**Product**
A robotic total station: a motorised surveying instrument that measures two angles and a distance to a prism, and follows that prism by itself.

**Who needs it, and why**
- Survey equipment dealers, who sell and hire it to contractors. One person then does the work of two.
- Hire fleets want adjustment and repair without a return to the factory.
- Premium product: accuracy comes before cost.

**Targets**
- 2,000 a year
- Both axes turn at 85 degrees a second
- Angles good to 5 seconds of arc; the aim holds without power
- Sharp sight from 1.5 m to infinity; the telescope turns right over with the handle on
- If pushed round by hand, an axis yields below 1 N m, unharmed
- 4 hours on a charge at 7.4 V and 9 W; battery changed without tools; outside supply possible
- Levels on a tripod head 5 degrees out of true
- At most 8 kg with battery and levelling base
- At most 240 mm wide, 220 mm deep and 450 mm high, everything included
- Lifted by its handle with a jerk: 200 N
- Rain and dust: IP54

**Must fit**
- Tripod: flat head, 5/8-11 UNC centre screw
- Prism carriers that trade places with it on the levelling base: 92 mm foot, three 11 mm studs at 120 degrees on a 60 mm circle, sight line 196 mm above the seating face

**The maker**
- A precision instrument works with a few skilled fitters
- The volume pays for tools for large and visible pieces, not for press tools for small metal ones
- Plastic tools must open in one direction, without moving cores

**Design reasoning**

**What the brief fixes**

The sight line lies 196 mm above the seat, and the telescope must swing through below it. Five seconds of arc is 0.002 mm across the 88 mm between the tilt bearings, so accuracy must come from adjustment and measurement, not from castings. The 200 N jerk is about three times the weight of 6.9 kg.

**Decisions**

1. **One objective for eye, ranging and tracking.** Two 50 mm lenses side by side would add 50 mm to a width of 214 mm and break the 240 mm limit. A splitter behind a single 50 mm objective sends light up to the ranging receiver and down to the tracking camera. The telescope body is 67 mm wide in a gap of 71 mm.

2. **A fork with two uprights.** A single arm would leave the telescope overhung, and its bending would show in the angles. The fork is one A380 die casting, with both bearing seats bored in one set-up. The eyepiece sweeps a radius of 86.5 mm. The floor lies 88.7 mm below the axis and the grip 104 mm above it, so the telescope turns right over.

3. **Vertical axis: a ground spindle in a sleeve.** A preloaded pair of ball bearings has no play, but its wobble doesn't repeat from turn to turn. I choose a hardened 25 mm spindle, ground to its own sleeve with 0.006 mm clearance. A 51105 thrust bearing carries the weight. The spindle can lean 0.006/46 rad, or 27 seconds, so a liquid tilt sensor in the upper part measures the true lean. A 14 mm bore lets the plummet look down.

4. **Tilt axis: two journals in vees.** Each 20 mm hardened trunnion lies on two edges of a bronze bush, held by a 9 N plunger. The right bush is eccentric by 1 mm. Turning it 5 degrees lifts the journal 0.087 mm, or 3.4 minutes across 88 mm. Two screws reached from outside do this, so a hire depot can square the axis.

5. **Drive: worm, belt and small motor on both axes.** A direct motor would draw current all day to hold its aim. The worm's lead angle is 2.9 degrees; friction of 0.08 holds up to 4.6, so it locks without power.
   - Ratio: 120 teeth × 45/12 = 450. At 85 degrees a second the motor runs at 6,375 rpm; unloaded it reaches 10,000.
   - Azimuth need: about 0.1 N m of felt drag, plus 0.16 N m to bring 5.5 kg at a 70 mm radius up to speed in a quarter second. The drive is rated at 0.5 N m. The balanced telescope needs less.
   - At 0.7 N m the worm takes 700/120 = 5.8 N mm for the load and about 10 for friction. Through the belt that is 4.2 mN m, and nearer 5 with its losses. The motor gives 6.7 at 1 A.

6. **The worm floats.** With fixed centres, 0.01 mm of play at the wheel's 24 mm radius is 86 seconds of free swing. So worm and motor ride on a steel plate that swings on a cone, and a spring draws the worm into mesh. It presses with 3.17 N × 80/24 = 10.6 N. At 0.7 N m the teeth push back with 29 N × tan 20° = 10.6 N. A guide ring stops the plate while more than half the tooth depth is still engaged.

7. **A clutch in each wheel.** Cork sheets grip both faces of the bronze wheel: 2 × 0.12 × 150 N × 19 mm = 0.7 N m, if the grease keeps friction near 0.12. Handbooks give oiled cork 0.15 to 0.25, or 0.9 to 1.4 N m, which is too much. So the fitter measures the slip of every clutch before the worm goes in, and picks the stiffest of three wave washers that lets it slip below 0.75 N m. They are 0.5, 0.45 and 0.4 mm thick, and press with 150, 109 and 77 N. For any friction from 0.12 to 0.25 the slip then lies between 0.53 and 0.75 N m. A hand can push the instrument round, and the teeth survive: 31 N at a tooth's tip is 28 N mm / 0.76 mm³ = 37 MPa, and phosphor bronze stands over 100.

8. **Few wires across the joints.** The azimuth wheel stands still and its motor rides above, so no motor lead crosses. A flat six-way slip ring carries supply and data from the base socket. A twelve-way capsule in the left trunnion serves the telescope.

9. **Levelling base.** Three M8×0.75 screws stand on a 58 mm radius with 10 mm of travel. In the worst direction that corrects 10/(58 × 1.73), or 5.7 degrees. Their balls slide in hardened radial vees, so a lean doesn't bind them. Set screws close the slit nuts until the thread has no play. The lock plate climbs ramps on the studs and clamps with 150 N.

10. **Handle.** Two M4 thumb screws hold it. Each of the four half-floors takes 50 N on 2 mm of PC-ABS. Bare, a 10 mm strip spanning 17 mm, less 2.25 mm for the screw hole, loaded 5.5 mm from one wall, would see 186 N mm / 5.2 mm³ = 36 MPa. In the left leg the slot for the handle's contacts cuts the rear strip off its outer wall, which makes it 275 N mm / 6.7 mm³ = 41 MPa. PC-ABS yields near 50 MPa, and the edges of hole and slot raise the stress, so a bare floor isn't shown to hold, and a broken one drops the instrument. So a steel plate of 14 × 20 × 2 mm under each thumb screw's shoulder carries the pull to the leg's walls. It bears 1.3 mm from the inner one: at worst 50 N × 1.3 mm / 6.7 mm³ = 10 MPa. Epoxy beds it on both half-floors, which slope by their draft. It sticks to the rear one; the front one is waxed, and comes off.

**Making**

- **Die cast A380, then machined and painted:** foot plate, tribrach body, base, deck, frame, telescope body. These need draft, and 0.5 mm of stock on machined faces. Frame and telescope each use two slides.
- **Moulded PC-ABS:** covers, handle, display case and knobs. Walls are mostly 2 mm with draft along one opening direction. Cross holes are drilled afterwards.
- **Turned or milled from bar:** spindle, trunnions, hubs, clutch nuts and optical cells. Journals are hardened and ground.
- **Hobbed:** phosphor bronze worm wheels.
- **Laser-cut stainless sheet:** drive plates, lock plate, thumb screw plates, washers. No press tools are needed.
- **Cut on steel-rule dies:** foam, felt and cork.
- **Bought:** motors, belts, glass circles, read heads, slip rings, optics, thrust bearing, battery, screen.

**Assembly and service**

1. Fit plate level, spindle and plummet tube to the frame.
2. Build both worm units on the bench.
3. Stack circle, deck, drive, clutch and thrust bearing on the sleeve. Slide this unit onto the spindle and close it with the base.
4. Build the telescope, set it between the uprights, and insert trunnions and bushes from outside.
5. Fit the elevation drive on the right, and the circle and slip ring on the left.
6. Add tilt sensor, boards and leads, then side covers, rear cover, display and handle.
7. Attach the levelling base, then square, collimate and calibrate.

The side covers open both uprights. Battery and card lie behind doors with captive wing screws.

**Check against the brief**

- Speed, 85 degrees a second: met on calculation. At 6,375 rpm and 0.45 A the motor needs 5.5 V of the battery's 7.4.
- 5 seconds of arc: to be tested. Each circle has two opposed heads, which cancel its eccentricity.
- Aim without power: met by the self-locking worm, at 2.9 degrees against 4.6.
- Sight from 1.5 m: to be tested; the lens travel is laid out for 1.3 m.
- Turns right over: met, with 2 mm to spare at the floor.
- Yields below 1 N m: met on calculation. With the washer picked by measurement it slips at 0.75 at most in elevation, and at 0.85 in azimuth, where the felt drags too. How the grip changes as the grease ages is to be tested.
- 4 hours: met, 50 Wh / 9 W = 5.6 h new, and 4 h at 72% capacity. The pack has four 3.4 Ah cells. Cells of 2.5 Ah fit the same bay, but their 37 Wh last 4.1 h when new, and fall short as they age. A pack below 72% needs the outside supply.
- Battery change without tools: met, by the wing screw on its door. Outside supply: met, through the base socket.
- 5 degrees of levelling: met, 5.7.
- Mass: met, 6.9 kg of 8.
- Size: met. Width is 214 mm of 240 with the plummet wound out, depth about 187 mm of 220, height 403 mm of 450 at full levelling travel.
- 200 N on the handle: to be tested, at the floors under the thumb screws, with the steel plates in place.
- IP54: to be tested. The long soft gaskets and the felt on the base are the places to watch.
- Tripod, stud face and 196 mm sight line: met, with a 5/8-11 UNC centre nut, a 92 mm foot and three 11 mm studs on a 60 mm circle.
- 2,000 a year: not shown. The fitters' hours for lapping, clutch measurement and calibration have to be worked out.
- Adjustment and repair by hire fleets: adjustment met, by screws for tilt axis, reticle and levels. For repair, the steps and tools of a drive change must still be laid down.
- Cost: not costed. Ground pairs and hand adjustment are where the money goes.

The weakest balance is the mesh spring, which only just equals the tooth force at 0.7 N m, and falls 0.8 N short of it in a clutch that slips at 0.75; the guide ring must then keep the teeth engaged. This stays open until a stronger spring is chosen: it must pull 11.4 N × 24/80 = 3.4 N. The added worm friction takes about 0.2 mN m, and the motor has 1.5 to spare.

design.py (build123d, millimetres) builds the pieces and their assembly, and ends with product, the parts list, where each made piece names the folder of its shop programs. Its other words: bodies: what moves as one, the first standing still; joins: how the copies of a body hold; joints: a tree, each at 0 in the pose drawn; stops: copies that meet at the end of a range; loops: pins that close a linkage; couples: gears, screws, belts and cables; springs: their two ends; cables: drawn only; order: each copy with the way it comes from, and how far; show: about six seconds of the product at work; along: threaded on before the wire is fixed; yearly: how many are made in a year; spec: the ratings, loads, sizes and flows of such a product; drives: what moves each axis; tools: tool points with their payload. Part 1 of 6:

FILE: design.py
"""Robotic total station: tribrach, fixed base, alidade with two floating worm drives, and telescope."""

import functools
import math

from build123d import *


# ---------------------------------------------------------------- main sizes
SEAT = 32  # the tribrach's seating ring above the tripod face
AXIS = SEAT + 196  # tilt axis
DIP = 4
WALL = 2  # moulded covers
DRAFT = 1  # degrees
CAST_DRAFT = 1.5
STOCK = 0.5  # left on cast faces that are machined
CLEAR = {2: 2.4, 2.2: 2.5, 2.5: 2.9, 3: 3.4, 4: 4.5}  # clearance holes
PITCH = {2: 0.4, 2.5: 0.45, 3: 0.5, 4: 0.7, 6: 1}
PILOT = 1.75  # for tapping screws of 2.2
PRESS = 0.03  # interference, on the shaft
PLAY, LAPPED = 0.03, 0.006  # running clearance, off the shaft; that of the spindle, which is ground and lapped to its sleeve
BOND = 0.06  # room for glue, off the shaft
GASKET_T, SEAL_GAP, GASKET_W = 1, 0.7, 2.6  # foam gaskets: free, squeezed between hard feet, and their width
SOFT_T, SOFT_GAP = 2, 1.3  # the same for long rims, of soft foam, 0.02 MPa: 0.5 of its squeeze is left midway between two screws
FELT_T = 3
CORD, CORD_GROOVE, CORD_ROOM = 1, 1.3, 1.7  # O-rings: their cord, the width of their groove, and how much wider than its root the bore is

# ---------------------------------------------------------------- tribrach
TRIBRACH_TURN = 40  # first foot screw, from +x
FOOT_R = 58  # circle of the foot screws
FOOT_H, FOOT_REACH, FOOT_TIP = 10, 69, 14  # foot plate: height, reach and half width of a corner
SOLE_R, SOLE_H = 47, 0.5  # it stands on its corners, outward of this radius
BALL_D, BALL_Z, BALL_FLAT, VEE_FLOOR = 12, 7.5, 2.7, 2.3  # each foot screw ends in a hardened ball, greased, in a radial vee of 90 degrees
VEE_SEAT, VEE_Z, DRAIN_D = (14, 16, 4.5), (1.2, 5.2), 4  # length, width and corner of the vee's hardened seat: 1350 MPa under the ball, where it bears 2200
SPRING_PLATE_T, SPRING_LEAVES, SPRING_PLATE_HOLE = 0.8, 2, 10.4  # the balls lift the tips by 0.5, and are held in their vees with 33 N each
SPRING_PLATE_SLOT = 1  # each hole runs outward by this, for the low screw of a leaning tribrach
CENTRE_THREAD = (24, 1.5)
TRIPOD_THREAD = (15.875, 25.4 / 11)  # 5/8-11 UNC
LEVEL_THREAD = (8, 0.75)
LEVEL_SHANK, LEVEL_TOP = 9, 43
LEVEL_KNOB_D, LEVEL_KNOB_Z, LEVEL_KNOB_H = 40, 14.2, 9.5  # the rim clears the spring plate at a lean of 7 degrees
LEVEL_NUT_D, LEVEL_NUT_Z, LEVEL_NUT_SHOULDER, LEVEL_NUT_TOP = 14, 26, 41, 52
RING_THREAD, RING_D, RING_H = (12, 1), 16, 3  # a ring nut clamps the body onto the levelling nut's flange
NUT_SLIT, NUT_SLIT_END = 0.8, 40  # the nut's set screws bend its fingers in, until the thread has no play
NUT_SET_WAYS = ((0, 10.8), (69, 13))  # direction and distance of the lobe's two faces that they enter
LEVEL_RANGE = (-2, 8)
LEVEL_STOP, LEVEL_STOP_NECK, LEVEL_STOP_L = 4, 2, 6  # a shoulder screw DIN 923 in each foot screw's end meets the nut at the top of travel
LEVEL_BORE, LEVEL_PLUG_H = 9, 2  # its head runs in this bore of the nut, which a plug closes
TRIBRACH_D, TRIBRACH_Z, TRIBRACH_TOP = 105, 27, 42
RECESS_D, DISH_Z = 92.4, 29  # takes the standard base of 92
STUD_R, STUD_D, STUD_NECK = 30, 11, 7  # three studs at 120 degrees, the standard tribrach face
LOCK_T, LOCK_R, LOCK_HUB = 2, 39, 32
LOCK_WAY, LOCK_Z, LOCK_THROW = 60, 21, 3  # place of the lock knob, and the throw of its crank pin
LOCK_TAIL = LOCK_R + 2.5  # outer face of the lock plate's tail
LOCK_SWING = math.degrees(math.asin(LOCK_THROW / (LOCK_TAIL - 1)))
LOCK_LUG, LOCK_SHAFT, LOCK_GROOVE, CRANK_DEPTH = (46, 52), 11, 9.2, 6
SECURING_R, SECURING_TRAVEL = 10, 3  # a screw in the wing enters the lug, and keeps the knob locked
RETAINER_R = 12.5
VIAL_WAY, VIAL_R, VIAL_D, VIAL_H, CUP_D = -27, 59, 15, 6, 18  # circular level, bonded in its cup
CUP_Z, CUP_FLOOR, CUP_BOLT_R, CUP_WEB = 33, 3.5, 5.5, 2.5  # three screws from below draw the cup onto a wave washer, and centre the bubble

# ---------------------------------------------------------------- azimuth axis
BASE_D, BASE_FOOT_D, BASE_STEP, BASE_TOP = 100, 92, 43, 62.4
SLEEVE_Z, SLEEVE_SPIGOT, SLEEVE_FLANGE_Z, SLEEVE_FLANGE_D, SLEEVE_BOLT_R = 44, 40, 48, 60, 25.5
SPINDLE_D, SPINDLE_BORE, SPINDLE_SPIGOT, SPINDLE_FLANGE_D, SPINDLE_BOLT_R = 25, 14, 30, 55, 24
SPINDLE_THREAD = (22, 1)
DISC_D, DISC_BORE, DISC_T, DISC_Z = 76, 45, 2, 52  # glass circle with a track of 71
HEAD_R, HEAD_H, HEAD_EARS, EAR_T = 34, 10, 9, 2.5  # read heads
TRACK_D, TRACK_Z, TRACK_T, BRUSH_R = (79, 92), 46, 2, 42.7  # flat slip ring, in a bored seat
DUST_WALL = (73.5, 77.5, DISC_Z - 1)  # keeps what the brush rubs off in a trough under the circle
SOCKET_WAY, SOCKET_Z, SOCKET_THREAD, SOCKET_L = -60, 38.8, (7, 0.5), 5  # round socket, from the first foot screw; its plug lies under the display's sweep
BASE_KEY_W = 13  # the socket's lug enters a notch of the tribrach, so the base goes in one way only
DECK_Z, FRAME_Z, SKIRT_D, SKIRT_Z = 65, 68, 107, 56
DECK_BOLTS, DECK_DOWELS = [(x, y) for x in (-52, 52) for y in (-36.3, 36.3)], [(-60, -36.3), (60, 36.3)]
AZIMUTH_Z = 84  # middle of the azimuth wheel
THRUST_Z, THRUST_H = 95, 11  # thrust bearing 51105
BULKHEAD_Z = THRUST_Z + THRUST_H + 3.5

# ---------------------------------------------------------------- worm drive of both axes: the wheel's axis is z, the worm's x
MODULE, WHEEL_TEETH, WHEEL_W, WORM_PD, BACKLASH = 0.4, 120, 5, 8, 0.04
WORM_Y = (MODULE * WHEEL_TEETH + WORM_PD) / 2
WORM_LEAD = math.pi * MODULE
LEAD_ANGLE = math.degrees(math.atan(MODULE / WORM_PD))
WORM_L, WORM_SHAFT, WORM_END = 10, 4, -28.5
WORM_BEARINGS, SHIM_T = (-16, 11), 0.3  # 684: 4 x 9 x 4; the shim is picked to take out their end play
HUB_D, HUB_SHOULDER, HUB_FOOT, HUB_END, CLUTCH_D, CLUTCH_PITCH = 32, 40, -8.2, 8.8, 44, 1
SHEET_T, WASHER_T, WAVE_H, CLUTCH_NUT_H = 0.5, 1, 1, 3.5
KEYWAY_W, KEYWAY_FLOOR, KEYWAY_END = 4, 14.5, 2  # keeps the pressure washer from turning, so that both faces of the wheel grip
PLATE_Z, PLATE_T, PLATE_HOLE, GUIDE_D = -8.1, 2, 37, 36  # the guide ring stops the plate when the worm has lifted 0.3 of its 0.8
PLATE_TOP = PLATE_Z + PLATE_T
BLOCK_X, BLOCK_Y, BLOCK_TOP, BLOCK_GAP = (WORM_BEARINGS[0], 17), (22.3, 39), 5.9, 11
BLOCK_BOLTS = [(-5, 36), (5, 36)]
CAP_BOLTS = [(35.6, -3.2), (35.6, 3.2)]
PIVOT, PIVOT_D, PIVOT_CONE = (24, WORM_Y - WORM_PD / 2), 5, 6.4  # on the pitch line, where the worm's thrust doesn't swing the plate; a disc spring holds the plate on the cone
PIVOT_SHIM = 0.5  # picked on assembly, so that the plate floats in the middle of its groove
PIVOT_SEAT = HUB_FOOT - PIVOT_SHIM
SPRING_Y, SPRING_X, POST_D = -56, (-8, 18), 3
BELT_PITCH, BELT_TEETH, BELT_W, BELT_X, BIG_TEETH, SMALL_TEETH = 2, 95, 3, -26.5, 45, 12
BIG_R, SMALL_R = (n * BELT_PITCH / (2 * math.pi) for n in (BIG_TEETH, SMALL_TEETH))
BELT_FREE = BELT_PITCH * BELT_TEETH - math.pi * (BIG_R + SMALL_R)
BELT_C = (BELT_FREE + math.sqrt(BELT_FREE**2 - 8 * (BIG_R - SMALL_R) ** 2)) / 4
MOTOR_X, MOTOR_Z, MOTOR_D, MOTOR_L, MOTOR_BOLTS = -19, 7, 22, 42, 8.5
MOTOR_WAY, MOTOR_SLOT = 10.8, 0.4  # the motor slides 0.4 each way, to tension the belt
MOTOR_Y = WORM_Y - math.sqrt(BELT_C**2 - MOTOR_Z**2)

# ---------------------------------------------------------------- U-frame
FRAME_X, FRAME_Y, FRAME_TOP = 67.5, 39.5, 300
FRAME_SIDE = [(FRAME_Y, 200, 80), (45, 238, 70), (30.5, 275, 60)]  # y, z, radius: the bulge round the tilt axis
FRAME_TOP_Y = 24.5
GAP, UPPER_GAP, DRUM_R = 35.5, 47.5, 52
INNER_WALL = 39.2
FLOOR = [(60, 131.5, 0), (24, 132.8, 6), (14, 138.2, 6)]  # y, z, radius: from the ledge to the crown
FLOOR_CROWN, FLOOR_BOSS, FRAME_BLEND = 138.6, (34, 10, 139.3), 2.5
WEDGE_X, WEDGE_Z = 65, (69.5, 131.5)  # carries the display
WEDGE_BOLTS = [(x, y) for x in (-59, 59) for y in (-10, 30)]  # in the display's face
BUSH_D, BUSH_FACE, BUSH_FLANGE_D, BUSH_FLANGE_T, BUSH_BOLT_R = 36, 44, 52, 6, 22.2
# The right bush is eccentric, and disc springs hold it on its face. Turned by 5 degrees, it lifts the journal 0.09, which leans the tilt axis by 3.5 minutes
ECCENTRIC, ECCENTRIC_D, ECCENTRIC_FLANGE_D, ECCENTRIC_BOLT_R, ECCENTRIC_SWING = 1, 39, 58, 23.5, 5
HEAD_FACE = 47  # seat of the elevation circle's read heads
TRUNNION_D, TRUNNION_FLANGE, TRUNNION_END, TRUNNION_SPIGOT, TRUNNION_BOLT_R, TRUNNION_BORE, END_BOLT_R = 20, 4.5, 64, 18, 13.75, 12.2, 8
ELEVATION_X = 62  # middle of the elevation wheel
RIGHT_BOLTS, LEFT_BOLTS = ([(y * s, z) for y, z in ((28, 136), middle) for s in (-1, 1)] for middle in ((25, 172), (24, 182)))  # of the side covers, under panels and door
RIGHT_TOP_BOLTS, LEFT_TOP_BOLTS = ([(y * s, z) for s in (-1, 1)] for y, z in ((22, 277), (22.5, 274)))  # through panel and cover
CORNER_BOLTS = [(-36, 81), (36, 81)]
HANDLE_BOLT_X, HANDLE_THREAD, CONTACT = 54.5, 6.5, (-62.5, 16.5)
HANDLE_KEY_X, HANDLE_KEY_H = 62.5, 6  # a dowel under the right leg lets the handle go on one way only
ANGLE_BOARD_X, ANGLE_BOLTS = 70.5, [(-14, 183), (14, 183), (0, 277)]
SERVO_BOARD_Y, SERVO_BOLTS = 43.5, [(x, z) for x in (-47, 47) for z in (80, 112)]
TILT_AT, TILT_Z, TILT_FACE, TILT_BOLTS, TILT_BOLT_R = (-60, 6), 128, 42, [(-4, 147), (16, 147)], 10
ADJUSTERS = [(46, AXIS + 21), (46, AXIS - 21)]  # from outside they turn the eccentric bush, which sets the tilt axis square to the spindle, and lock it against each other
ADJUSTER_FLAT, ADJUSTER_L, ADJUSTER_STROKE = -17, 20, 2
PLUMMET_WAY, PLUMMET_Z = 208, 122
PLUMMET_THREAD, PLUMMET_DIOPTRE = (12, 1), (7, 0.75)  # of the focus and of the eyepiece
SHELF_X, SHELF_Y, SHELF_Z, SHELF_BOLTS = -50, -12, (110.2, 115.7), (33, 53)  # the plummet's tube is screwed onto a shelf of the frame, at these distances from the vertical axis
PLATE_LEVEL, LEVEL_SEAT = (4, -33.5, 131.7), (-24, 29.5, -27)  # its milled seat: both ends, and the back
LEVEL_CAPSTAN, LEVEL_BOLT = -23, 18.5  # the capstan screw bends the holder's neck against a wave spring: a turn is 42 minutes

# ---------------------------------------------------------------- side covers: x across, y up, z outward
RIM = FRAME_X + SOFT_GAP
CROWN = [(0, 83, 0), (250, 83, 250), (320, 76.5, 0)]  # height, distance from the middle, radius
COVER_LEAN = 3.5
CHEEK_H, CHEEK = 8.5, [(38.5, 190), (34.5, 280)]  # the bulge runs this far up the cover, and blends into a flat side through these points
RADIO_CROWN = [(0, 91, 0), (178, 91, 15), (197, 100, 20), (228, 99, 25), (256, 86, 30), (320, 82, 0)]
RADIO = [(-30, 92, 10), (30, 92, 10), (30, 236, 60), (23, 277.5, 4), (14.5, 279, 3), (14, 297, 6), (-20, 297, 6), (-30, 236, 60)]
DOOR_SEAMS = (168, 224)
DOOR_LUGS, LUG_W, LUG_REACH, LUG_TOP = (-18, 18), 2, 2, 95.5  # they hook the card door's top edge under the radio housing
RADIO_SCREWS = [(-20, 232), (20, 232)]  # from inside the cover
PANEL_SCREWS = [(27 * s, z) for z in (104, 157) for s in (-1, 1)]
CARD_LATCH, CARD_Z, CARD_W, CARD_GUIDE = (0, 175.5), 212.5, 42.8, 10.5  # a CompactFlash card, 36.4 long, has a free run of 38 below its guide
WING, LATCH_THREAD, LATCH_NECK, LATCH_WELL = (18, 6.5, 4), 4.5, 2.3, 6.4
CARD_SCREWS = [(s * 24.8, CARD_Z) for s in (-1, 1)]
RADIO_BOARD_X, RADIO_BOLTS = 75, [(-12, 146), (12, 171)]
ANTENNA_AT, ANTENNA_HUB = (-89, -25, 286), 13
JOG_CROWN = [(0, 87, 0), (255, 87, 150), (320, 80.5, 0)]
JOG_PANEL = [(-29, 147.7, 3), (29, 147.7, 3), (29, 242, 60), (19, 297, 5), (-19, 297, 5), (-29, 242, 60)]
JOG_SCREWS = [(-26, 154.5), (26, 154.5)]
JOGS, JOG_D, JOG_X, JOG_H, JOG_GROOVES = (AXIS + 3, AXIS - 53), 43, 88, 12, 12
STEP_X, STEP_Z, BATTERY_DOOR_X = 76, 141, 88
BAY, BAY_FLOOR, BAY_WALL, BATTERY_LATCH = (68.4, 42.4, 107.5), 45.5, 1.5, (0, 72.5)  # width, height, middle: takes a pack of four 18650 cells
BAY_KEY, BAY_CONTACTS = (20, 3, 1.5), (0, BAY[2] + 13)  # place, width and height of a rib, which lets the pack in one way only
HINGE, HINGE_D, KNUCKLE, DOOR_SWING = (144, 87), 5.6, (18, 28), 131  # the door hangs on the jog panel: height and distance of the pins, and where the panel's knuckles begin and end
DOOR_DIMPLES, JOG_DIMPLES = [(-21 + 6 * k, z) for k in range(8) for z in (97, 108)], [(-20 + 6 * k, sum(JOGS) / 2) for k in range(5)]
FOAM_T, FOAM_GAP = 3, 2  # under the battery and under the jog panel
POWER_KEY = (16, sum(JOGS) / 2)

# ---------------------------------------------------------------- display: x across, y up the face, z outward
DISPLAY_AT, DISPLAY_LEAN = (0, -84, 97), 20
DISPLAY_W, DISPLAY_H, BEZEL_T, DISPLAY_T = 167, 85, 11, 18
BACK_RIM, WEDGE_FACE = -BEZEL_T - SOFT_GAP, -DISPLAY_T - SEAL_GAP
DISPLAY_SCREWS = [(x, y) for x in (-77.5, 77.5) for y in (-36.5, 36.5)]
SCREEN_AT, SCREEN = (-33.5, -1.5), (71.5, 54)
SCREEN_CASE, SCREEN_T, PAD_T = (77, 64), 3.8, 1
KEY, KEY_STEP, KEY_FIRST = (9.6, 6.4), (12.7, 9.6), (22, 26.5)
KEYS = [(KEY_FIRST[0] + KEY_STEP[0] * c, KEY_FIRST[1] - KEY_STEP[1] * r) for r in range(5) for c in range(5) if r < 4 or c > 1]
CURSOR, CURSOR_D, ENTER, ENTER_W = (41, -26.5), 19, (66.5, -26), 12
SENSOR_HOLES = [(KEY_FIRST[0] + KEY_STEP[0] * c, KEY_FIRST[1] - KEY_STEP[1] * 4) for c in range(2)]
MAIN_BOARD_Z, BOARD_T = -6.5, 1.6
MAIN_BOLTS = [(-66, 35), (-66, -36.5), (10.5, 34), (10.5, 0), (20, -30), (47, 35.5), (54.5, -36)]
REAR_COVER, REAR_T, USB_AT = (129, 64.5, 10.5), 13, [(-22, -6), (22, -6)]  # width, height and middle of the wedge's face

# ---------------------------------------------------------------- handle: x across, y up, z outward
HANDLE_TOP, GRIP_Z, GRIP_Y = 368.5, 332, 15
LEG_Y = (25, 19.5)  # half depth at foot and top
LEG = [(47, FRAME_TOP, 3.2), (68, FRAME_TOP, 3.2), (68, 321, 12), (73, 333, 12), (73, HANDLE_TOP, 4), (42, HANDLE_TOP, 4)]
CAP_X = (78.5, 77)
HANDLE_SCREWS = [(-32.5, 360), (32.5, 360), (0, 340), (-49, 331.5), (49, 331.5)]
DIMPLES = [(-33 + 6 * k, z) for k in range(12) for z in (345.5, 340.5) if z > 345 or abs(-33 + 6 * k) > 6] + [(s * 57, 304) for s in (-1, 1)]
WINDOW_Z, WINDOW_T = 341.5, 3.5
WHEEL_SLOT, THUMB_D, THUMB_WHEEL, THUMB_TIP = (311, 321, 12), 21, (9.4, 13), -7.5  # each wheel stands 2 proud, and has room to lift its screw clear
HANDLE_BOARD_Y, HANDLE_BOLTS = 4, [(-18, 350), (18, 350)]
CAP_WINDOW, CAP_SEAT_X = (20, 12, HANDLE_BOLTS[0][1]), 76.6

# ---------------------------------------------------------------- telescope: y is the sight line, toward the objective
TUBE_X, TUBE_Y, TUBE_Z, TUBE_PAD = 33.2, (-51, 64), 34, 33.5
TUBE_WALL = 3
HOOD_RIM = TUBE_Z + SEAL_GAP
HOOD = [(-50.4, HOOD_RIM), (-46.8, 72), (55, 66), (63.4, HOOD_RIM)]  # y, z: corners of a cover's side view
HOOD_CREST, HOOD_R = (-9, 74.8), 240  # its roof is domed both ways
HOOD_BOLTS, HOOD_FLOOR = [(x, y) for x in (-26, 26) for y in (-45, 53.5)], 59
SIGHT_Z, SIGHT_SCREW = 75.5, -16
SUBFRAME_Z, SUBFRAME_T, SUBFRAME_BOLTS, STANDOFF_H = 26, 1.5, [(x, y) for x in (-23, 23) for y in (-30, 30)], 20
CELL_SEAT, CELL_D, CELL_END, LENS_D, LENS_Y = 53, 60, 80, 50, 60
LENS_THREAD = (51, 0.75)
SPLITTER_D, SPLITTER_Y, SPLITTER_PIN = 30, (6, 30), (13, 7.6)  # a pin in a notch of its rim clocks it
GUIDE_TUBE_D, GUIDE_BORE, GUIDE_Y = 24, 18, (4, -12.5, -14, -56, -59)  # front, both ends of the collar, shoulder, end
FOCUS_THREAD, FOCUS_Y, FOCUS_TRAVEL, FOCUS_LENS_D = (30, 2), -28.5, 9.5, 15  # 30 times; infinity lies 2.3 short of the front stop and 1.3 m as far from the rear one, for lenses 1.5% off
FOCUS_RING_D, FOCUS_RING_Y = 62, (-53.2, -68)
PRISM_PLATE_Y, RETICLE_COVER_D, RETICLE_COVER_Y, RETICLE_SCREWS = -60.5, 55, -71, 15
EYEPIECE_X, EYEPIECE_D, EYEPIECE_END = -11, 26, -85
DIOPTRE_THREAD, DIOPTRE_Z, DIOPTRE_RANGE = (12, 0.75), 9, (-0.4, 0.7)  # the eyepiece screws in and out, 12 dioptres a turn

# ---------------------------------------------------------------- places
RIGHT = Plane.YZ
LEFT = Plane((0, 0, 0), x_dir=(0, -1, 0), z_dir=(-1, 0, 0))
FRONT = Plane.XZ
REAR = Plane((0, 0, 0), x_dir=(-1, 0, 0), z_dir=(0, 1, 0))
UP, DOWN, X, Y = Vector(0, 0, 1), Vector(0, 0, -1), Vector(1, 0, 0), Vector(0, 1, 0)
HALF_TURN = Rot(0, 0, 180)
TRIBRACH = Rot(0, 0, TRIBRACH_TURN)
AZIMUTH = Location(Plane((0, 0, AZIMUTH_Z), x_dir=(0, -1, 0), z_dir=(0, 0, 1)))
ELEVATION = Pos(ELEVATION_X, 0, AXIS) * Location(RIGHT)
DRIVES = (AZIMUTH, ELEVATION)
TELESCOPE = Pos(0, 0, AXIS) * Rot(-DIP, 0, 0)
DISPLAY = Pos(DISPLAY_AT) * Rot(90 - DISPLAY_LEAN, 0, 0)
PLUMMET = Pos(0, 0, PLUMMET_Z) * Rot(0, 0, PLUMMET_WAY) * Location(RIGHT)


# ================================================================ helpers
def slope(length, degrees=DRAFT):
    return abs(length) * math.tan(math.radians(degrees))


def polar(radius, degrees):
    return radius * math.cos(math.radians(degrees)), radius * math.sin(math.radians(degrees))


def circle_of(radius, count=3, first=0):
    return [polar(radius, first + 360 * k / count) for k in range(count)]


def facing(point, way):
    """The place at a point whose z runs along way."""
    return Location(Plane(Vector(point), z_dir=Vector(way)))


def spot(place, *point):
    return (place * Pos(*point)).position


def oblong(width, height, radius, at=(0, 0)):
    return [(at[0] + a * width / 2, at[1] + b * height / 2, radius) for a, b in ((-1, -1), (1, -1), (1, 1), (-1, 1))]


def both_sides(half):
    """Corners of the right half, from the bottom up, and their mirror images."""
    return [*half, *((-u, v, r) for u, v, r in half[::-1] if u)]


def outline(corners, inset=0.0):
    """A closed wire through corners (u, v, radius), anticlockwise, moved inward by inset."""
    points, ends = [Vector(u, v) for u, v, _ in corners], []
    for k, point in enumerate(points):
        come, go = (point - points[k - 1]).normalized(), (points[(k + 1) % len(points)] - point).normalized()
        turn = math.atan2(come.cross(go).Z, come.dot(go))
        inward, side = UP.cross(come + go).normalized(), math.copysign(1, turn)
        point += inward * (inset / math.cos(turn / 2))
        radius = corners[k][2] and max(corners[k][2] - side * inset, 0.3)
        reach = radius * math.tan(abs(turn) / 2)
        ends.append((point - come * reach, point + inward * (side * radius * (1 / math.cos(turn / 2) - 1)), point + go * reach, radius))
    edges = []
    for k, (start, middle, end, radius) in enumerate(ends):
        edges += [Edge.make_three_point_arc(start, middle, end)] if radius else []
        edges.append(Edge.make_line(end, ends[(k + 1) % len(ends)][0]))
    return Wire(edges)


def drafted(corners, start, end, inset=0.0, draft=DRAFT, plane=Plane.XY, top=None):
    """A solid over an outline, from height start to height end; it narrows by the draft, and may run into other corners at its top."""
    wires = [outline(corners, inset), outline(top or corners, inset + math.copysign(slope(end - start, abs(draft)), draft))]
    return Solid.make_loft([plane.offset(h) * w for h, w in zip((start, end), wires)], ruled=True)


def straight(corners, start, end, inset=0.0, plane=Plane.XY):
    return Solid.extrude(plane.offset(start) * Face(outline(corners, inset)), plane.z_dir * (end - start))


def peg(at, start, end, d, draft=0.0, plane=Plane.XY):
    """A round pin of diameter d at height start; it narrows by the draft toward end."""
    base = Plane(plane.from_local_coords((*at, start)), z_dir=plane.z_dir * (end - start))
    if not draft:
        return Solid.make_cylinder(d / 2, abs(end - start), base)
    return Solid.make_cone(d / 2, d / 2 - math.copysign(slope(end - start, abs(draft)), draft), abs(end - start), base)


def under(line, inset=0.0):
    """All that lies below a line of (y, z, radius), right across x."""
    return straight([(line[0][0], -50, 0), (line[-1][0], -50, 0), *line[::-1]], -150, 150, inset, RIGHT)


def softened(solid, radius, above):
    """The solid with those sharp edges rounded that lie wholly above a height."""
    faces, sharp = {}, []
    for face in solid.faces():
        for edge in face.edges():
            faces.setdefault(edge, []).append(face)
    for edge, pair in faces.items():
        if len(pair) == 2 and min(v.Z for v in edge.vertices()) > above and pair[0].normal_at(edge @ 0.5).dot(pair[1].normal_at(edge @ 0.5)) < 0.9:
            sharp.append(edge)
    return solid.solid().fillet(radius, sharp)


def join(*solids):
    add(list(solids))


def cut(*solids):
    add(list(solids), mode=Mode.SUBTRACT)


def turned(*profile):
    """Revolves a section of (diameter, z), or (diameter, z, chamfer), about z."""
    points = []
    for k, (d, z, *edge) in enumerate(profile):
        here = Vector(d / 2, z)
        beside = [Vector(p[0] / 2, p[1]) for p in (profile[k - 1], profile[(k + 1) % len(profile)])]
        points += [here + (p - here).normalized() * edge[0] for p in beside] if edge else [here]
    with BuildSketch(Plane.XZ) as section:
        make_face(Wire.make_polygon(points).edges())
    revolve(section.sketch, axis=Axis.Z)


def groove(outer, root, z, width=CORD_GROOVE):
    """The corners of a groove in such a section, from z upward."""
    return [(outer, z), (root, z), (root, z + width), (outer, z + width)]


def radial(radius, z, count=4, first=45):
    """Places round z that face outward."""
    return [facing((x, y, z), (x, y, 0)) for x, y in circle_of(radius, count, first)]


def inward(place, d, depth):
    """A hole from such a place toward the axis."""
    return spot(place, 0, 0, 0), spot(place, 0, 0, -1) - spot(place, 0, 0, 0), d, depth


def fluted(d, count, depth, start, end):
    """A ribbed grip that narrows by two degrees toward end."""
    def ribs(size):
        return [(*polar(size / 2 - low * depth, (k + part) * 360 / count), 0) for k in range(count) for part, low in ((0, 0), (0.4, 0), (0.62, 1), (0.78, 1))]
    return drafted(ribs(d), start, end, draft=0, top=ribs(d - 2 * slope(end - start, 2)))


def ring(outer, inner, height):
    with BuildPart() as part:
        Cylinder(outer / 2, height, align=STANDING)
        if inner:
            Hole(inner / 2)
    return part.part


def gasket(corners, thickness=GASKET_T):
    """A foam ring just inside an outline."""
    with BuildPart() as part:
        extrude(Face(outline(corners, 0.1), [outline(corners, 0.1 + GASKET_W)]), thickness, dir=UP)
    return part.part


def drilled(holes):
    """Cuts holes (point, way, diameter, depth). A blind tapped one is drawn at its thread's size, with the tap drill's hole below it."""
    solids = []
    for point, way, d, depth, *blind in holes:
        start = Plane(Vector(point), z_dir=Vector(way))
        solids.append(peg((0, 0), -1, depth, d, plane=start))
        if blind:
            core, floor = d - PITCH[d], depth + blind[0] * PITCH[d]
            solids += [peg((0, 0), 0, floor, core, plane=start), Solid.make_cone(core / 2, 0, 0.3 * core, start.offset(floor))]
    cut(*solids)


STANDING = (Align.CENTER, Align.CENTER, Align.MIN)
BLIND, SHALLOW = 4, 2  # pitches of drilled hole under a blind thread


# ================================================================ U-frame
def side_view(bottom, top=FRAME_TOP, lean=0.0, corner=0, ridge=0.0):
    """The outline of an upright, seen along the tilt axis."""
    half = [(FRAME_Y, bottom, corner), *FRAME_SIDE, (FRAME_TOP_Y, top, corner and 4.5)]
    half = [(y - lean, z, r) for y, z, r in half]
    return both_sides([(0, bottom - ridge, 0), *half, (0, top + ridge, 0)] if ridge else half)


def between_uprights(half_gap, bottom):
    """The room between the uprights, which opens toward front and rear by the draft."""
    wide = half_gap + slope(60)
    return straight(both_sides([(wide, -60, 0), (half_gap, 0, 0), (wide, 60, 0)]), bottom, FRAME_TOP + 10)


def floor_view(bottom, half_width):
    return both_sides([(half_width, bottom, 0), (half_width, FLOOR[0][1] + (FLOOR[1][1] - FLOOR[0][1]) * (FLOOR[0][0] - half_width) / (FLOOR[0][0] - FLOOR[1][0]), 0), *FLOOR[1:], (0, FLOOR_CROWN, 0)])


@functools.cache
def frame_room():
    """The inside of the right upright and of half the tunnel under the floor, as a side core leaves it."""
    upright = drafted(side_view(55), FRAME_X + 1, INNER_WALL, 2.6, 1.2, RIGHT)
    shoulder = straight(oblong(120, 80, 0, (0, AXIS + 55)), 30, UPPER_GAP + 3.7, plane=RIGHT) - peg((0, AXIS), UPPER_GAP + 5, 29, 2 * DRUM_R - 6, CAST_DRAFT, RIGHT)
    tunnel = drafted(floor_view(55, FRAME_Y), INNER_WALL + 1, 0, 3.5, 0.8, RIGHT)
    return (upright - shoulder) + tunnel


ECCENTRIC_BOLTS = [(ECCENTRIC + y, z) for y, z in circle_of(ECCENTRIC_BOLT_R, 3, 60)]
BUSH_SEATS = {"right": ((ECCENTRIC, AXIS), ECCENTRIC_D, ECCENTRIC_BOLTS), "left": ((0, AXIS), BUSH_D, circle_of(BUSH_BOLT_R))}  # middle, bore and screws
COVER_BOLTS = {"right": RIGHT_BOLTS + RIGHT_TOP_BOLTS, "left": LEFT_BOLTS + LEFT_TOP_BOLTS}


def side_of(plane):
    return "right" if plane is RIGHT else "left"


def frame_bosses(plane):
    """Bosses and ribs that stand in one upright's room."""
    def boss(at, top, d=6.2):
        return peg(at, top, INNER_WALL - 1, d, -CAST_DRAFT, plane)

    def rib(width, height, at, top, root, draft=-CAST_DRAFT):
        return drafted(oblong(width, height, 2, at), top, root, 0, draft, plane)

    middle, bore, screws = BUSH_SEATS[side_of(plane)]
    solids = [boss(middle, BUSH_FACE + STOCK, bore + 8), *(boss((y, AXIS + z), BUSH_FACE + STOCK, 7) for y, z in screws)]
    solids += [rib(20, 5.4, (y + math.copysign(7, y), z), FRAME_X, INNER_WALL - 1) for y, z in COVER_BOLTS[side_of(plane)]]
    solids += [rib(6, 9.6, (0, FRAME_TOP - 5.8), HANDLE_KEY_X + 3 if plane is RIGHT else HANDLE_BOLT_X + 4, UPPER_GAP + 2, -DRAFT)]
    solids += [drafted([(s * y, z, r) for y, z, r in ((33.4, 60, 0), (38, 60, 0), (38, CORNER_BOLTS[0][1] + 3.5, 0), (33.4, CORNER_BOLTS[0][1] + 3.5, 1.5))][::s], FRAME_X, 0, 0, -0.7, plane) for s in (-1, 1)]
    solids += [drafted(oblong(76, 5, 0, (0, BULKHEAD_Z + 2)), SPINDLE_FLANGE_D / 2 + 2, 0, 0, -DRAFT, plane)]
    if plane is RIGHT:
        solids += [boss((PIVOT[0], AXIS + PIVOT[1]), ELEVATION_X + PIVOT_SEAT + STOCK, 7), rib(12, 6.2, (SPRING_X[1] + 2.9, AXIS + SPRING_Y), ELEVATION_X + PLATE_TOP, INNER_WALL - 1)]
        solids += [rib(12, 8.4, (-35.2, z), x + 4.5, INNER_WALL - 1) for x, z in ADJUSTERS]
    else:
        solids += [boss((s * HEAD_EARS, AXIS + z), HEAD_FACE + STOCK, 5.5) for s in (-1, 1) for z in (-HEAD_R, HEAD_R)]
        solids += [boss(at, ANGLE_BOARD_X, 5.5) for at in ANGLE_BOLTS] + [boss((-y, z), TILT_FACE) for y, z in TILT_BOLTS]
        solids += [drafted(oblong(FRAME_Y + SHELF_Y, SHELF_Z[1] - SHELF_Z[0] + STOCK, 1, ((FRAME_Y - SHELF_Y) / 2, sum(SHELF_Z) / 2)), -SHELF_X, 0, 0, -0.6, plane)]
    return solids


def plummet_notch():
    return drafted(oblong(13, 15, 4, (37.5, PLUMMET_Z)), -SHELF_X, RIM + 0.3, 0, -CAST_DRAFT, LEFT)


def frame_cores(plane):
    """What a side core forms beside the room: the bore for the bush, and on the left the plummet's notch."""
    middle, bore, _ = BUSH_SEATS[side_of(plane)]
    solids = [peg(middle, BUSH_FACE + 2, GAP - 0.5, bore - 0.9, CAST_DRAFT, plane)]
    if plane is LEFT:
        solids.append(plummet_notch())
    return solids


@functools.cache
def wedge():
    """The box in front of the frame that the display leans on."""
    face = oblong(2 * WEDGE_X, WEDGE_Z[1] - WEDGE_Z[0], 4, (0, sum(WEDGE_Z) / 2))
    behind = DISPLAY * straight(oblong(200, 200, 0), WEDGE_FACE - 80, WEDGE_FACE)
    lugs = [drafted(oblong(8.6, 8.4, 3, (x, spot(DISPLAY, x, y, WEDGE_FACE - 1.2).Z)), 80, FRAME_Y - 1, 0, -0.6, FRONT) for x, y in WEDGE_BOLTS]
    lugs = [lug & drafted(face, FRAME_Y - 2, 81, 1.5, 0, FRONT) for lug in lugs]
    return (drafted(face, FRAME_Y - 1, 80, 0, 0.7, FRONT) & behind) - drafted(face, FRAME_Y - 2, 81, 3.8, -0.7, FRONT).cut(*lugs)


def uprights(body, half_gap):
    """What a gap leaves of the body, with the inner edges of front and rear blended."""
    with BuildPart() as pair:
        add(body - between_uprights(half_gap, DECK_Z))
        fillet([edge for edge in pair.edges() if max(abs(v.X) for v in edge.vertices()) < half_gap + 2 and min(abs(v.Y) for v in edge.vertices()) > 1], FRAME_BLEND)
    return pair.part


@functools.cache
def frame_skin():
    body = straight(side_view(FRAME_Z - 0.3, FRAME_TOP + 0.3, ridge=0.6), -FRAME_X, FRAME_X, plane=RIGHT)
    with BuildPart() as frame:
        add(uprights(body, GAP))
        cut(straight(oblong(120, 80, 0, (0, AXIS + 55)), -60, 60, plane=RIGHT).cut(peg((0, AXIS), -60, 60, 2 * DRUM_R, plane=RIGHT), uprights(body, UPPER_GAP)))
        join(body & straight(floor_view(DECK_Z, 59), -GAP - 5, GAP + 5, plane=RIGHT))
        join(wedge(), HALF_TURN * wedge())
        join(*(peg(at, ANGLE_BOARD_X, FRAME_X - 1, 5.5, -CAST_DRAFT, LEFT) for at in ANGLE_BOLTS))
        join(*(peg((-x, z), SERVO_BOARD_Y, FRAME_Y - 1, 6, -CAST_DRAFT, REAR) for x, z in SERVO_BOLTS))
        cut(*(drafted(oblong(44, 9, 4, (0, 121.5)), 33, FRAME_Y + 1, 0, -2, plane) for plane in (FRONT, REAR)))  # cable ways
        length, width, top = FLOOR_BOSS
        join(drafted(oblong(length + 2, width + 2, width / 2 + 0.9), top - 1.5, top + 0.1, 0, 30) & under([(-width, top - slope(width), 0), (0, top, 0), (width, top - slope(width), 0)]))
    return frame.part


def frame_casting():
    with BuildPart() as frame:
        add(frame_skin())
        for plane, turn in ((RIGHT, Location()), (LEFT, HALF_TURN)):
            cut((turn * frame_room()).cut(*frame_bosses(plane)), *frame_cores(plane))
    return frame.part


FRAME_HOLES = {
    "bottom": [((x, y, FRAME_Z), UP, 3, 10) for x, y in DECK_BOLTS] + [((x, y, BULKHEAD_Z), UP, 3, 7.5) for x, y in circle_of(SPINDLE_BOLT_R, 6, 30)],
    "right": [((BUSH_FACE, y, AXIS + z), -X, 3, 5.2, SHALLOW) for y, z in ECCENTRIC_BOLTS]
    + [((FRAME_X, y, z), -X, 2.5, 7.5, BLIND) for y, z in COVER_BOLTS["right"] + CORNER_BOLTS]
    + [((ELEVATION_X + PIVOT_SEAT, PIVOT[0], AXIS + PIVOT[1]), -X, 3, 7, BLIND)],
    "left": [((-BUSH_FACE, -y, AXIS + z), X, 2.5, 5, SHALLOW) for y, z in circle_of(BUSH_BOLT_R)]
    + [((-FRAME_X, y, z), X, 2.5, 7.5, BLIND) for y, z in COVER_BOLTS["left"] + CORNER_BOLTS]
    + [((-HEAD_FACE, s * HEAD_EARS, AXIS + z), X, 2, 4.5, BLIND) for s in (-1, 1) for z in (-HEAD_R, HEAD_R)]
    + [((-ANGLE_BOARD_X, y, z), X, 2.5, 6, BLIND) for y, z in ANGLE_BOLTS],
    "top": [((s * HANDLE_BOLT_X, 0, FRAME_TOP), DOWN, 4, HANDLE_THREAD, SHALLOW) for s in (-1, 1)],
    "jig": [(spot(turn * DISPLAY, x, y, WEDGE_FACE), spot(turn * DISPLAY, 0, 0, -1) - spot(turn * DISPLAY, 0, 0, 0), 3, 6.2, SHALLOW) for turn in (Location(), HALF_TURN) for x, y in WEDGE_BOLTS]
    + [((x, SERVO_BOARD_Y, z), -Y, 2.5, 8.5) for x, z in SERVO_BOLTS]
    + [((-TILT_FACE, y, z), X, 2.5, 3.8, SHALLOW) for y, z in TILT_BOLTS]
    + [((PLATE_LEVEL[0] + x, *PLATE_LEVEL[1:]), DOWN, 2.5, 4.2) for x in (LEVEL_CAPSTAN, LEVEL_BOLT)],
}
CONTACT_HOLE = ((*CONTACT, FRAME_TOP), DOWN, 5, 4.5)
FRAME_POST = ((ELEVATION_X + PLATE_TOP, SPRING_X[1], AXIS + SPRING_Y), -X, POST_D, 5)
HANDLE_KEY_HOLE = ((HANDLE_KEY_X, 0, FRAME_TOP), DOWN, 3, HANDLE_KEY_H + 0.5)
FRAME_DOWELS = [((x, y, FRAME_Z), UP, 3, 6.5) for x, y in DECK_DOWELS]
ADJUSTER_SEATS = [((x, ADJUSTER_FLAT - ADJUSTER_L + ADJUSTER_STROKE, z), Y) for x, z in ADJUSTERS]
ADJUSTER_HOLES = [(point, way, 3, 7.5) for point, way in ADJUSTER_SEATS]
SHELF_HOLES = [((*polar(r, PLUMMET_WAY), SHELF_Z[0]), UP, CLEAR[2.5], SHELF_Z[1] - SHELF_Z[0] + 1) for r in SHELF_BOLTS]
SEAT_CUTTER, SHELF_MILLED = 12, (-12, -29.4)  # the side of an end mill makes the seats of level and plummet; how far it goes on the shelf in x and y


def make_frame():
    with BuildPart() as frame:
        add(frame_casting())
        cut(straight(oblong(150, 84, 0), 60, FRAME_Z), straight(oblong(150, 84, 0), FRAME_TOP, FRAME_TOP + 5))
        cut(peg((0, 0), BULKHEAD_Z - 3, BULKHEAD_Z, SPINDLE_FLANGE_D + 1), peg((0, 0), BULKHEAD_Z - 1, BULKHEAD_Z + 8, SPINDLE_SPIGOT))
        for plane, flange in ((RIGHT, ECCENTRIC_FLANGE_D), (LEFT, BUSH_FLANGE_D + 2)):
            middle, bore, _ = BUSH_SEATS[side_of(plane)]
            cut(peg(middle, 0, BUSH_FACE + 1, bore, plane=plane), peg(middle, BUSH_FACE, BUSH_FACE + 1, flange, plane=plane))
        r, (left, right, back), (far, front) = SEAT_CUTTER / 2, LEVEL_SEAT, SHELF_MILLED
        cut(straight(oblong(right - left + 2 * r, 2 * r, r - 0.001, ((left + right) / 2, PLATE_LEVEL[2] + r)), -back, FRAME_Y + 5, plane=FRONT))
        cut(straight(oblong(SHELF_Y - front + 2 * r, 2 * r, r - 0.001, ((SHELF_Y + front) / 2, SHELF_Z[1] + r)), SHELF_X - 1, far, plane=RIGHT))
        cut(*(peg(point[:2], SHELF_Z[0] - 2, SHELF_Z[0], 6) for point, *_ in SHELF_HOLES))
        cut(*(peg((s * HEAD_EARS, AXIS + z), HEAD_FACE, HEAD_FACE + 1, 8, plane=LEFT) for s in (-1, 1) for z in (-HEAD_R, HEAD_R)))
        cut(peg((PIVOT[0], AXIS + PIVOT[1]), ELEVATION_X + PIVOT_SEAT, ELEVATION_X, 8, plane=RIGHT))
        drilled([hole for side in FRAME_HOLES.values() for hole in side] + [FRAME_POST, CONTACT_HOLE, HANDLE_KEY_HOLE, *FRAME_DOWELS])
        drilled(ADJUSTER_HOLES + SHELF_HOLES)
        cut(*(peg((0, 0), -10, 0, 6, plane=Plane(point, z_dir=way)) for point, way in ADJUSTER_SEATS))
    return frame.part


# ================================================================ side covers
def well(at, floor, d=5.4):
    """The room for a screw's head, above its floor."""
    return peg(at, floor, floor + 30, d, -DRAFT)


def notch(at, way, floor, width=5.6):
    """The same at an edge, open toward way."""
    along = (width, 14) if way[1] else (14, width)
    return drafted(oblong(*along, width / 2 - 0.1, [a + w * (14 - width) / 2 for a, w in zip(at, way)]), floor, floor + 25, 0, -DRAFT)


def post(at, foot, d, top=110):
    """A boss that hangs from a cover's roof down to foot."""
    return peg(at, foot, top, d, -0.6)


def scoop(inset=0.0):
    """What is taken off the bulge of a cover, above its cheek."""
    ((u, low), (far, high)), ledge, top = CHEEK, RIM + CHEEK_H, CROWN[0][1]
    section = outline([(u, ledge, 3), (u + 10, ledge - 8, 0), (u + 10, top + 5, 0), (u - 10, top + 5, 0), (u - 10, top + 1.5, 0), (u - 1.3, top - 0.5, 3.5)], -inset)
    return Solid.extrude(FRONT.offset(-low) * Face(section), (far - u, high - low, 0))


@functools.cache
def cover_skin(inset=0.0):
    side = drafted(side_view(DECK_Z, corner=8), RIM - bool(inset), RIM + 16, inset, DRAFT, top=side_view(DECK_Z + 2, lean=COVER_LEAN, corner=8))
    return softened(side & under(CROWN, inset), 3.5 - inset, RIM + 1).cut(scoop(inset), scoop(inset).mirror(RIGHT))


def sideways(at):
    return math.copysign(1, at[0]), 0


def cover_screws(floor, sunk, through):
    """Bosses, and what is taken out of them, for the screws into the frame."""
    bosses = [post(at, RIM, 8.6) for at in sunk] + [post(at, RIM, 6.4) for at in CORNER_BOLTS + through]
    bosses += [notch(at, sideways(at), floor - WALL, 8.6) for at in CORNER_BOLTS]
    holes = [well(at, RIM + WALL) for at in sunk] + [notch(at, sideways(at), floor, 5) for at in CORNER_BOLTS]
    holes += [peg(at, FRAME_X - 1, RIM + WALL + 1, CLEAR[2.5]) for at in sunk] + [peg(at, floor + 1, RIM - 1, CLEAR[2.5] + 0.3, 0.6) for at in CORNER_BOLTS]
    return bosses, holes + [peg(at, FRAME_X - 1, CROWN[0][1], CLEAR[2.5], -0.6) for at in through]


def cover_feet(bolts):
    """The bosses bear on the frame, and set the gasket's squeeze."""
    return [peg(at, RIM + 0.5, FRAME_X, 5.4, DRAFT) for at in bolts]


def crown_at(height, line=CROWN):
    """How far out a crown lies at a height."""
    return max(v.Z for v in (under(line) & Edge.make_line((0, height, 0), (0, height, 150))).vertices())


def panel_pilot(at):
    """Blind, so that no water passes a panel's screw."""
    return peg(at, 90, crown_at(at[1]) - 5.5, PILOT)


CORNER_FLOOR, INSERT_DEPTH = 74, 5.2
LEFT_PILOTS = PANEL_SCREWS + CARD_SCREWS
AERIAL_WAY, CARD_WAY, WAY_D, DISH_D, DISH_FLOOR = (0, 283), (0, CARD_Z), 8, 12, CROWN[0][1] - 1.2  # the card socket's grommet lies in a dish under it


def chin(inset=0.0):
    """The swelling of the left cover under the lower panel."""
    low, high = oblong(58, 22.5, 8, (0, 79.5)), oblong(38, 18, 5, (0, 81))
    return softened(drafted(low, 79, RADIO_CROWN[0][1] - 0.5, inset, 0, top=high) & under([(0, RADIO_CROWN[0][1] - 1, 0), (200, RADIO_CROWN[0][1] - 1, 0)], inset), 3 - inset, 80)


def plummet_way():
    return drafted(oblong(24, 22.5, 10, (42.6, PLUMMET_Z)), RIM - 1, 90, 0, -DRAFT)


def make_left_cover():
    bosses, holes = cover_screws(CORNER_FLOOR, LEFT_BOLTS, LEFT_TOP_BOLTS)
    bosses += [post(at, crown_at(at[1]) - 6.7, 4.8) for at in LEFT_PILOTS] + [post(at, RADIO_BOARD_X, 4.8) for at in RADIO_BOLTS] + [post(CARD_LATCH, CROWN[0][1] - INSERT_DEPTH - 1.3, 7.5)]
    with BuildPart() as cover:
        join(cover_skin(), chin())
        cut((cover_skin(WALL) + chin(WALL)).cut(*bosses, post(CARD_WAY, DISH_FLOOR - WALL, DISH_D + 3)))
        join(*cover_feet(COVER_BOLTS["left"]))
        cut(*holes, *(panel_pilot(at) for at in LEFT_PILOTS), *(peg(at, RADIO_BOARD_X - 1, 81, PILOT) for at in RADIO_BOLTS))
        cut(peg(CARD_LATCH, 90, CROWN[0][1] - INSERT_DEPTH, 4), *(peg(at, 70, 90, WAY_D) for at in (AERIAL_WAY, CARD_WAY)))
        cut(plummet_way(), well(CARD_WAY, DISH_FLOOR, DISH_D), *(peg(at, 70, 90, CLEAR[2.2]) for at in RADIO_SCREWS))
    return cover.part


def step(inset=0.0):
    """What the battery door takes from the right cover."""
    return drafted(oblong(120, 100, 0, (0, STEP_Z - 50)), STEP_X - inset, 100, -inset, -DRAFT)


def bay(inset=0.0):
    return drafted(oblong(BAY[0], BAY[1], 3, (0, BAY[2])), BAY_FLOOR - inset, STEP_X + 1, -inset, -0.7)


def bay_key(grow=0.0):
    at, width, height = BAY_KEY
    return drafted(oblong(width, 2 * height, 0.5, (at, BAY[2] + BAY[1] / 2)), BAY_FLOOR - 1, STEP_X + 30 * grow, -grow, 0.7)

def make_right_cover():
    bosses, holes = cover_screws(CORNER_FLOOR - 1, RIGHT_BOLTS, RIGHT_TOP_BOLTS)
    bosses += [post(at, crown_at(at[1]) - 6.7, 4.8) for at in JOG_SCREWS] + [post(BATTERY_LATCH, STEP_X - INSERT_DEPTH - 1.3, 7.5)]
    with BuildPart() as cover:
        add(cover_skin() - step())
        cut((cover_skin(WALL) - step(WALL)).cut(*bosses))
        join(bay(BAY_WALL) & straight(oblong(100, 100, 0, (0, BAY[2])), 0, STEP_X - 1))
        join(*cover_feet(COVER_BOLTS["right"]))
        cut(bay() - bay_key(), *holes, *(panel_pilot(at) for at in JOG_SCREWS), peg(BATTERY_LATCH, 90, STEP_X - INSERT_DEPTH, 4))
        cut(*(peg((0, z), 77, 90, 20, -DRAFT) for z in JOGS), peg(POWER_KEY, 77, 90, 6), straight(oblong(16, 6, 1, BAY_CONTACTS), BAY_FLOOR - 3, BAY_FLOOR + 1))
    return cover.part


def make_right_gasket():
    with BuildPart() as seal:
        extrude(Face(outline(side_view(DECK_Z, corner=8), 0.1), [outline(side_view(DECK_Z, corner=8), 3.2)]), SOFT_T, dir=UP)
        join(*(straight(oblong(8, 8, 2, (math.copysign(35.4, y), z - 0.7)), 0, SOFT_T) & straight(side_view(DECK_Z, corner=8), 0, SOFT_T, 0.1) for y, z in CORNER_BOLTS))
        cut(*(straight(oblong(8, 3.2, 1.5, (math.copysign(38.2, y), z)), -1, SOFT_T) for y, z in CORNER_BOLTS))
    return seal.part


def make_left_gasket():
    with BuildPart() as seal:
        add(make_right_gasket())
        cut(straight(oblong(20, 18, 0, (FRAME_Y, PLUMMET_Z)), -1, SOFT_T))
    return seal.part


@functools.cache
def radio_skin(inset=0.0):
    return softened(drafted(RADIO, 70, 105, inset - 0.8, 4) & under(RADIO_CROWN, inset), 4.5 - inset, 72)


def band(low, high, inset=0.0, draft=0.7):
    """The part of the radio's bulge between two seams."""
    return drafted(oblong(100, high - low - 0.3, 0, (0, (low + high) / 2)), 78, 110, inset, draft)


def aerial_boss(inset=0.0):
    x, _, z = ANTENNA_AT
    round_end = [(z - 10, 70, 0), (z + 10, 70, 0), (z + 9, -x + 7, 7), (z - 9, -x + 7, 7)]
    return straight(round_end, -20, 20, inset, RIGHT) & drafted(oblong(2 * ANTENNA_HUB, 40, 0, (0, z)), 70, 100, inset - slope(-x - 70))


def panel_floor(at):
    return crown_at(at[1]) + WALL


def screwed_panel(skin, room, screws, bolts=()):
    """A panel on a side cover. Its tapping screws lie in notches of its edge, and so do the bolts into the frame, on ears."""
    add(skin.fuse(*(peg(at, panel_floor(at), panel_floor(at) - 4, 6.4, -DRAFT) for at in bolts)) - under(CROWN))
    for points, d, width in ((screws, 2.2, 4.8), (bolts, 2.5, 5.4)):
        room = room.cut(*(notch(at, sideways(at), 70, width + 3) for at in points))
        for at in points:
            cut(notch(at, sideways(at), panel_floor(at), width), peg(at, 70, 100, CLEAR[d]))
    cut(room)


def door_lugs(play=0.0):
    return [drafted(oblong(LUG_W, 2 * LUG_REACH - 1, 0.5, (u, DOOR_SEAMS[1] + 0.5)), LUG_TOP, CROWN[0][1] + SOFT_GAP - 10 * play, -play, -0.7) for u in DOOR_LUGS]


def radio_moulding():
    with BuildPart() as housing:
        room = (radio_skin(WALL) & band(DOOR_SEAMS[1], 320, WALL)) + aerial_boss(WALL)
        screwed_panel((radio_skin() & band(DOOR_SEAMS[1], 320)) + aerial_boss(), room.cut(*(post(at, 70, 4.6) for at in RADIO_SCREWS)), [], LEFT_TOP_BOLTS)
        join(drafted(oblong(26, 1.4, 0.5, (0, AXIS + 6)), 95.5, 97.5, 0, 3))  # mark of the instrument's height
        cut(*door_lugs(0.5), *(peg(at, 80, 92, PILOT + 0.15, 0.6) for at in RADIO_SCREWS))
    return housing.part


AERIAL_HOLE = ((ANTENNA_HUB, ANTENNA_AT[2], -ANTENNA_AT[0]), -X, 6.2, 4)


def make_radio_housing():
    with BuildPart() as housing:
        add(radio_moulding())
        drilled([AERIAL_HOLE])
    return housing.part


LATCH_FLOOR = RADIO_CROWN[0][1] + 0.2  # the wing turns over the lower panel's edge


def landing(inset=0.0):
    """The round recess in which the wing turns."""
    return peg(CARD_LATCH, LATCH_FLOOR - inset, 105, WING[0] + 2 + 2 * inset, -30)


def card_door_moulding():
    with BuildPart() as door:
        add((radio_skin() & band(*DOOR_SEAMS)) - under(CROWN, -SOFT_GAP))
        join(*door_lugs())
        cut((radio_skin(WALL) & band(*DOOR_SEAMS, WALL)) - landing(WALL - 0.1))
        join(post(CARD_LATCH, CROWN[0][1], LATCH_WELL + 2.8, LATCH_FLOOR))
        cut(landing(), peg(CARD_LATCH, 80, LATCH_FLOOR - WALL, LATCH_WELL, DRAFT), peg(CARD_LATCH, LATCH_FLOOR + 1, LATCH_FLOOR - WALL - 1, 2.3))
    return door.part


KEEPER_THREAD = ((*CARD_LATCH, LATCH_FLOOR), DOWN, 3, WALL + 1)  # the wing screw is turned through it until its neck runs free, and is then captive


def make_card_door():
    with BuildPart() as door:
        add(card_door_moulding())
        drilled([KEEPER_THREAD])
    return door.part


def make_card_gasket():
    return gasket(oblong(2 * RADIO[1][0], DOOR_SEAMS[1] - DOOR_SEAMS[0] - 0.4, 3.2, (0, sum(DOOR_SEAMS) / 2)), SOFT_T)


SEAM_DRAFT = 3.5  # lets the card door's lower edge swing past


def make_lower_panel():
    with BuildPart() as panel:
        screwed_panel(radio_skin() & band(80, DOOR_SEAMS[0], 0, SEAM_DRAFT), radio_skin(WALL) & band(80, DOOR_SEAMS[0], WALL, SEAM_DRAFT), PANEL_SCREWS)
    return panel.part


@functools.cache
def jog_skin(inset=0.0):
    return softened(drafted(JOG_PANEL, 70, 95, inset - 0.6, 4) & under(JOG_CROWN, inset), 2.8 - inset, 72)


def knuckle_pocket(x, width):
    return drafted(oblong(width, 2.6, 1, (x, HINGE[0])), CROWN[0][1] - 1, HINGE[1] + 1.2)


def jog_moulding():
    (y, z), r = HINGE, HINGE_D / 2
    lug = [(y - r - 0.1, CROWN[0][1], 0), (y + r + 2.2, CROWN[0][1], 0), (y + r + 2.1, z - 1, 0), (y + r - 0.3, z + r, r - 0.1), (y - r, z + r, r)]
    with BuildPart() as panel:
        screwed_panel(jog_skin(), jog_skin(WALL), JOG_SCREWS, RIGHT_TOP_BOLTS)
        join(*(peg((0, z), JOG_X - 0.3, JOG_X - 1.5, JOG_D + 1, -60) - peg((0, z), JOG_X - 2, JOG_X, JOG_D - 2, -10) for z in JOGS))  # the panel swells toward each knob
        join(*(straight(lug, -30, 30, plane=RIGHT) & drafted(oblong(KNUCKLE[1] - KNUCKLE[0], 20, 0, (s * sum(KNUCKLE) / 2, y)), CROWN[0][1], 95) for s in (-1, 1)))
        cut(*(peg((0, z), 80, 95, 7.2) for z in JOGS), peg(POWER_KEY, 80, 95, 6), *(dimple(*at, JOG_CROWN[0][1]) for at in JOG_DIMPLES))
        cut(*(knuckle_pocket(s * sum(KNUCKLE) / 2, 5) for s in (-1, 1)))
    return panel.part


JOG_PIN_HOLES = [((s * KNUCKLE[1], *HINGE), X * -s, 2, KNUCKLE[1] - KNUCKLE[0] + 0.5) for s in (-1, 1)]
DOOR_PIN_HOLES = [((s * (KNUCKLE[0] - 0.3), *HINGE), X * -s, 2.2, 7) for s in (-1, 1)]
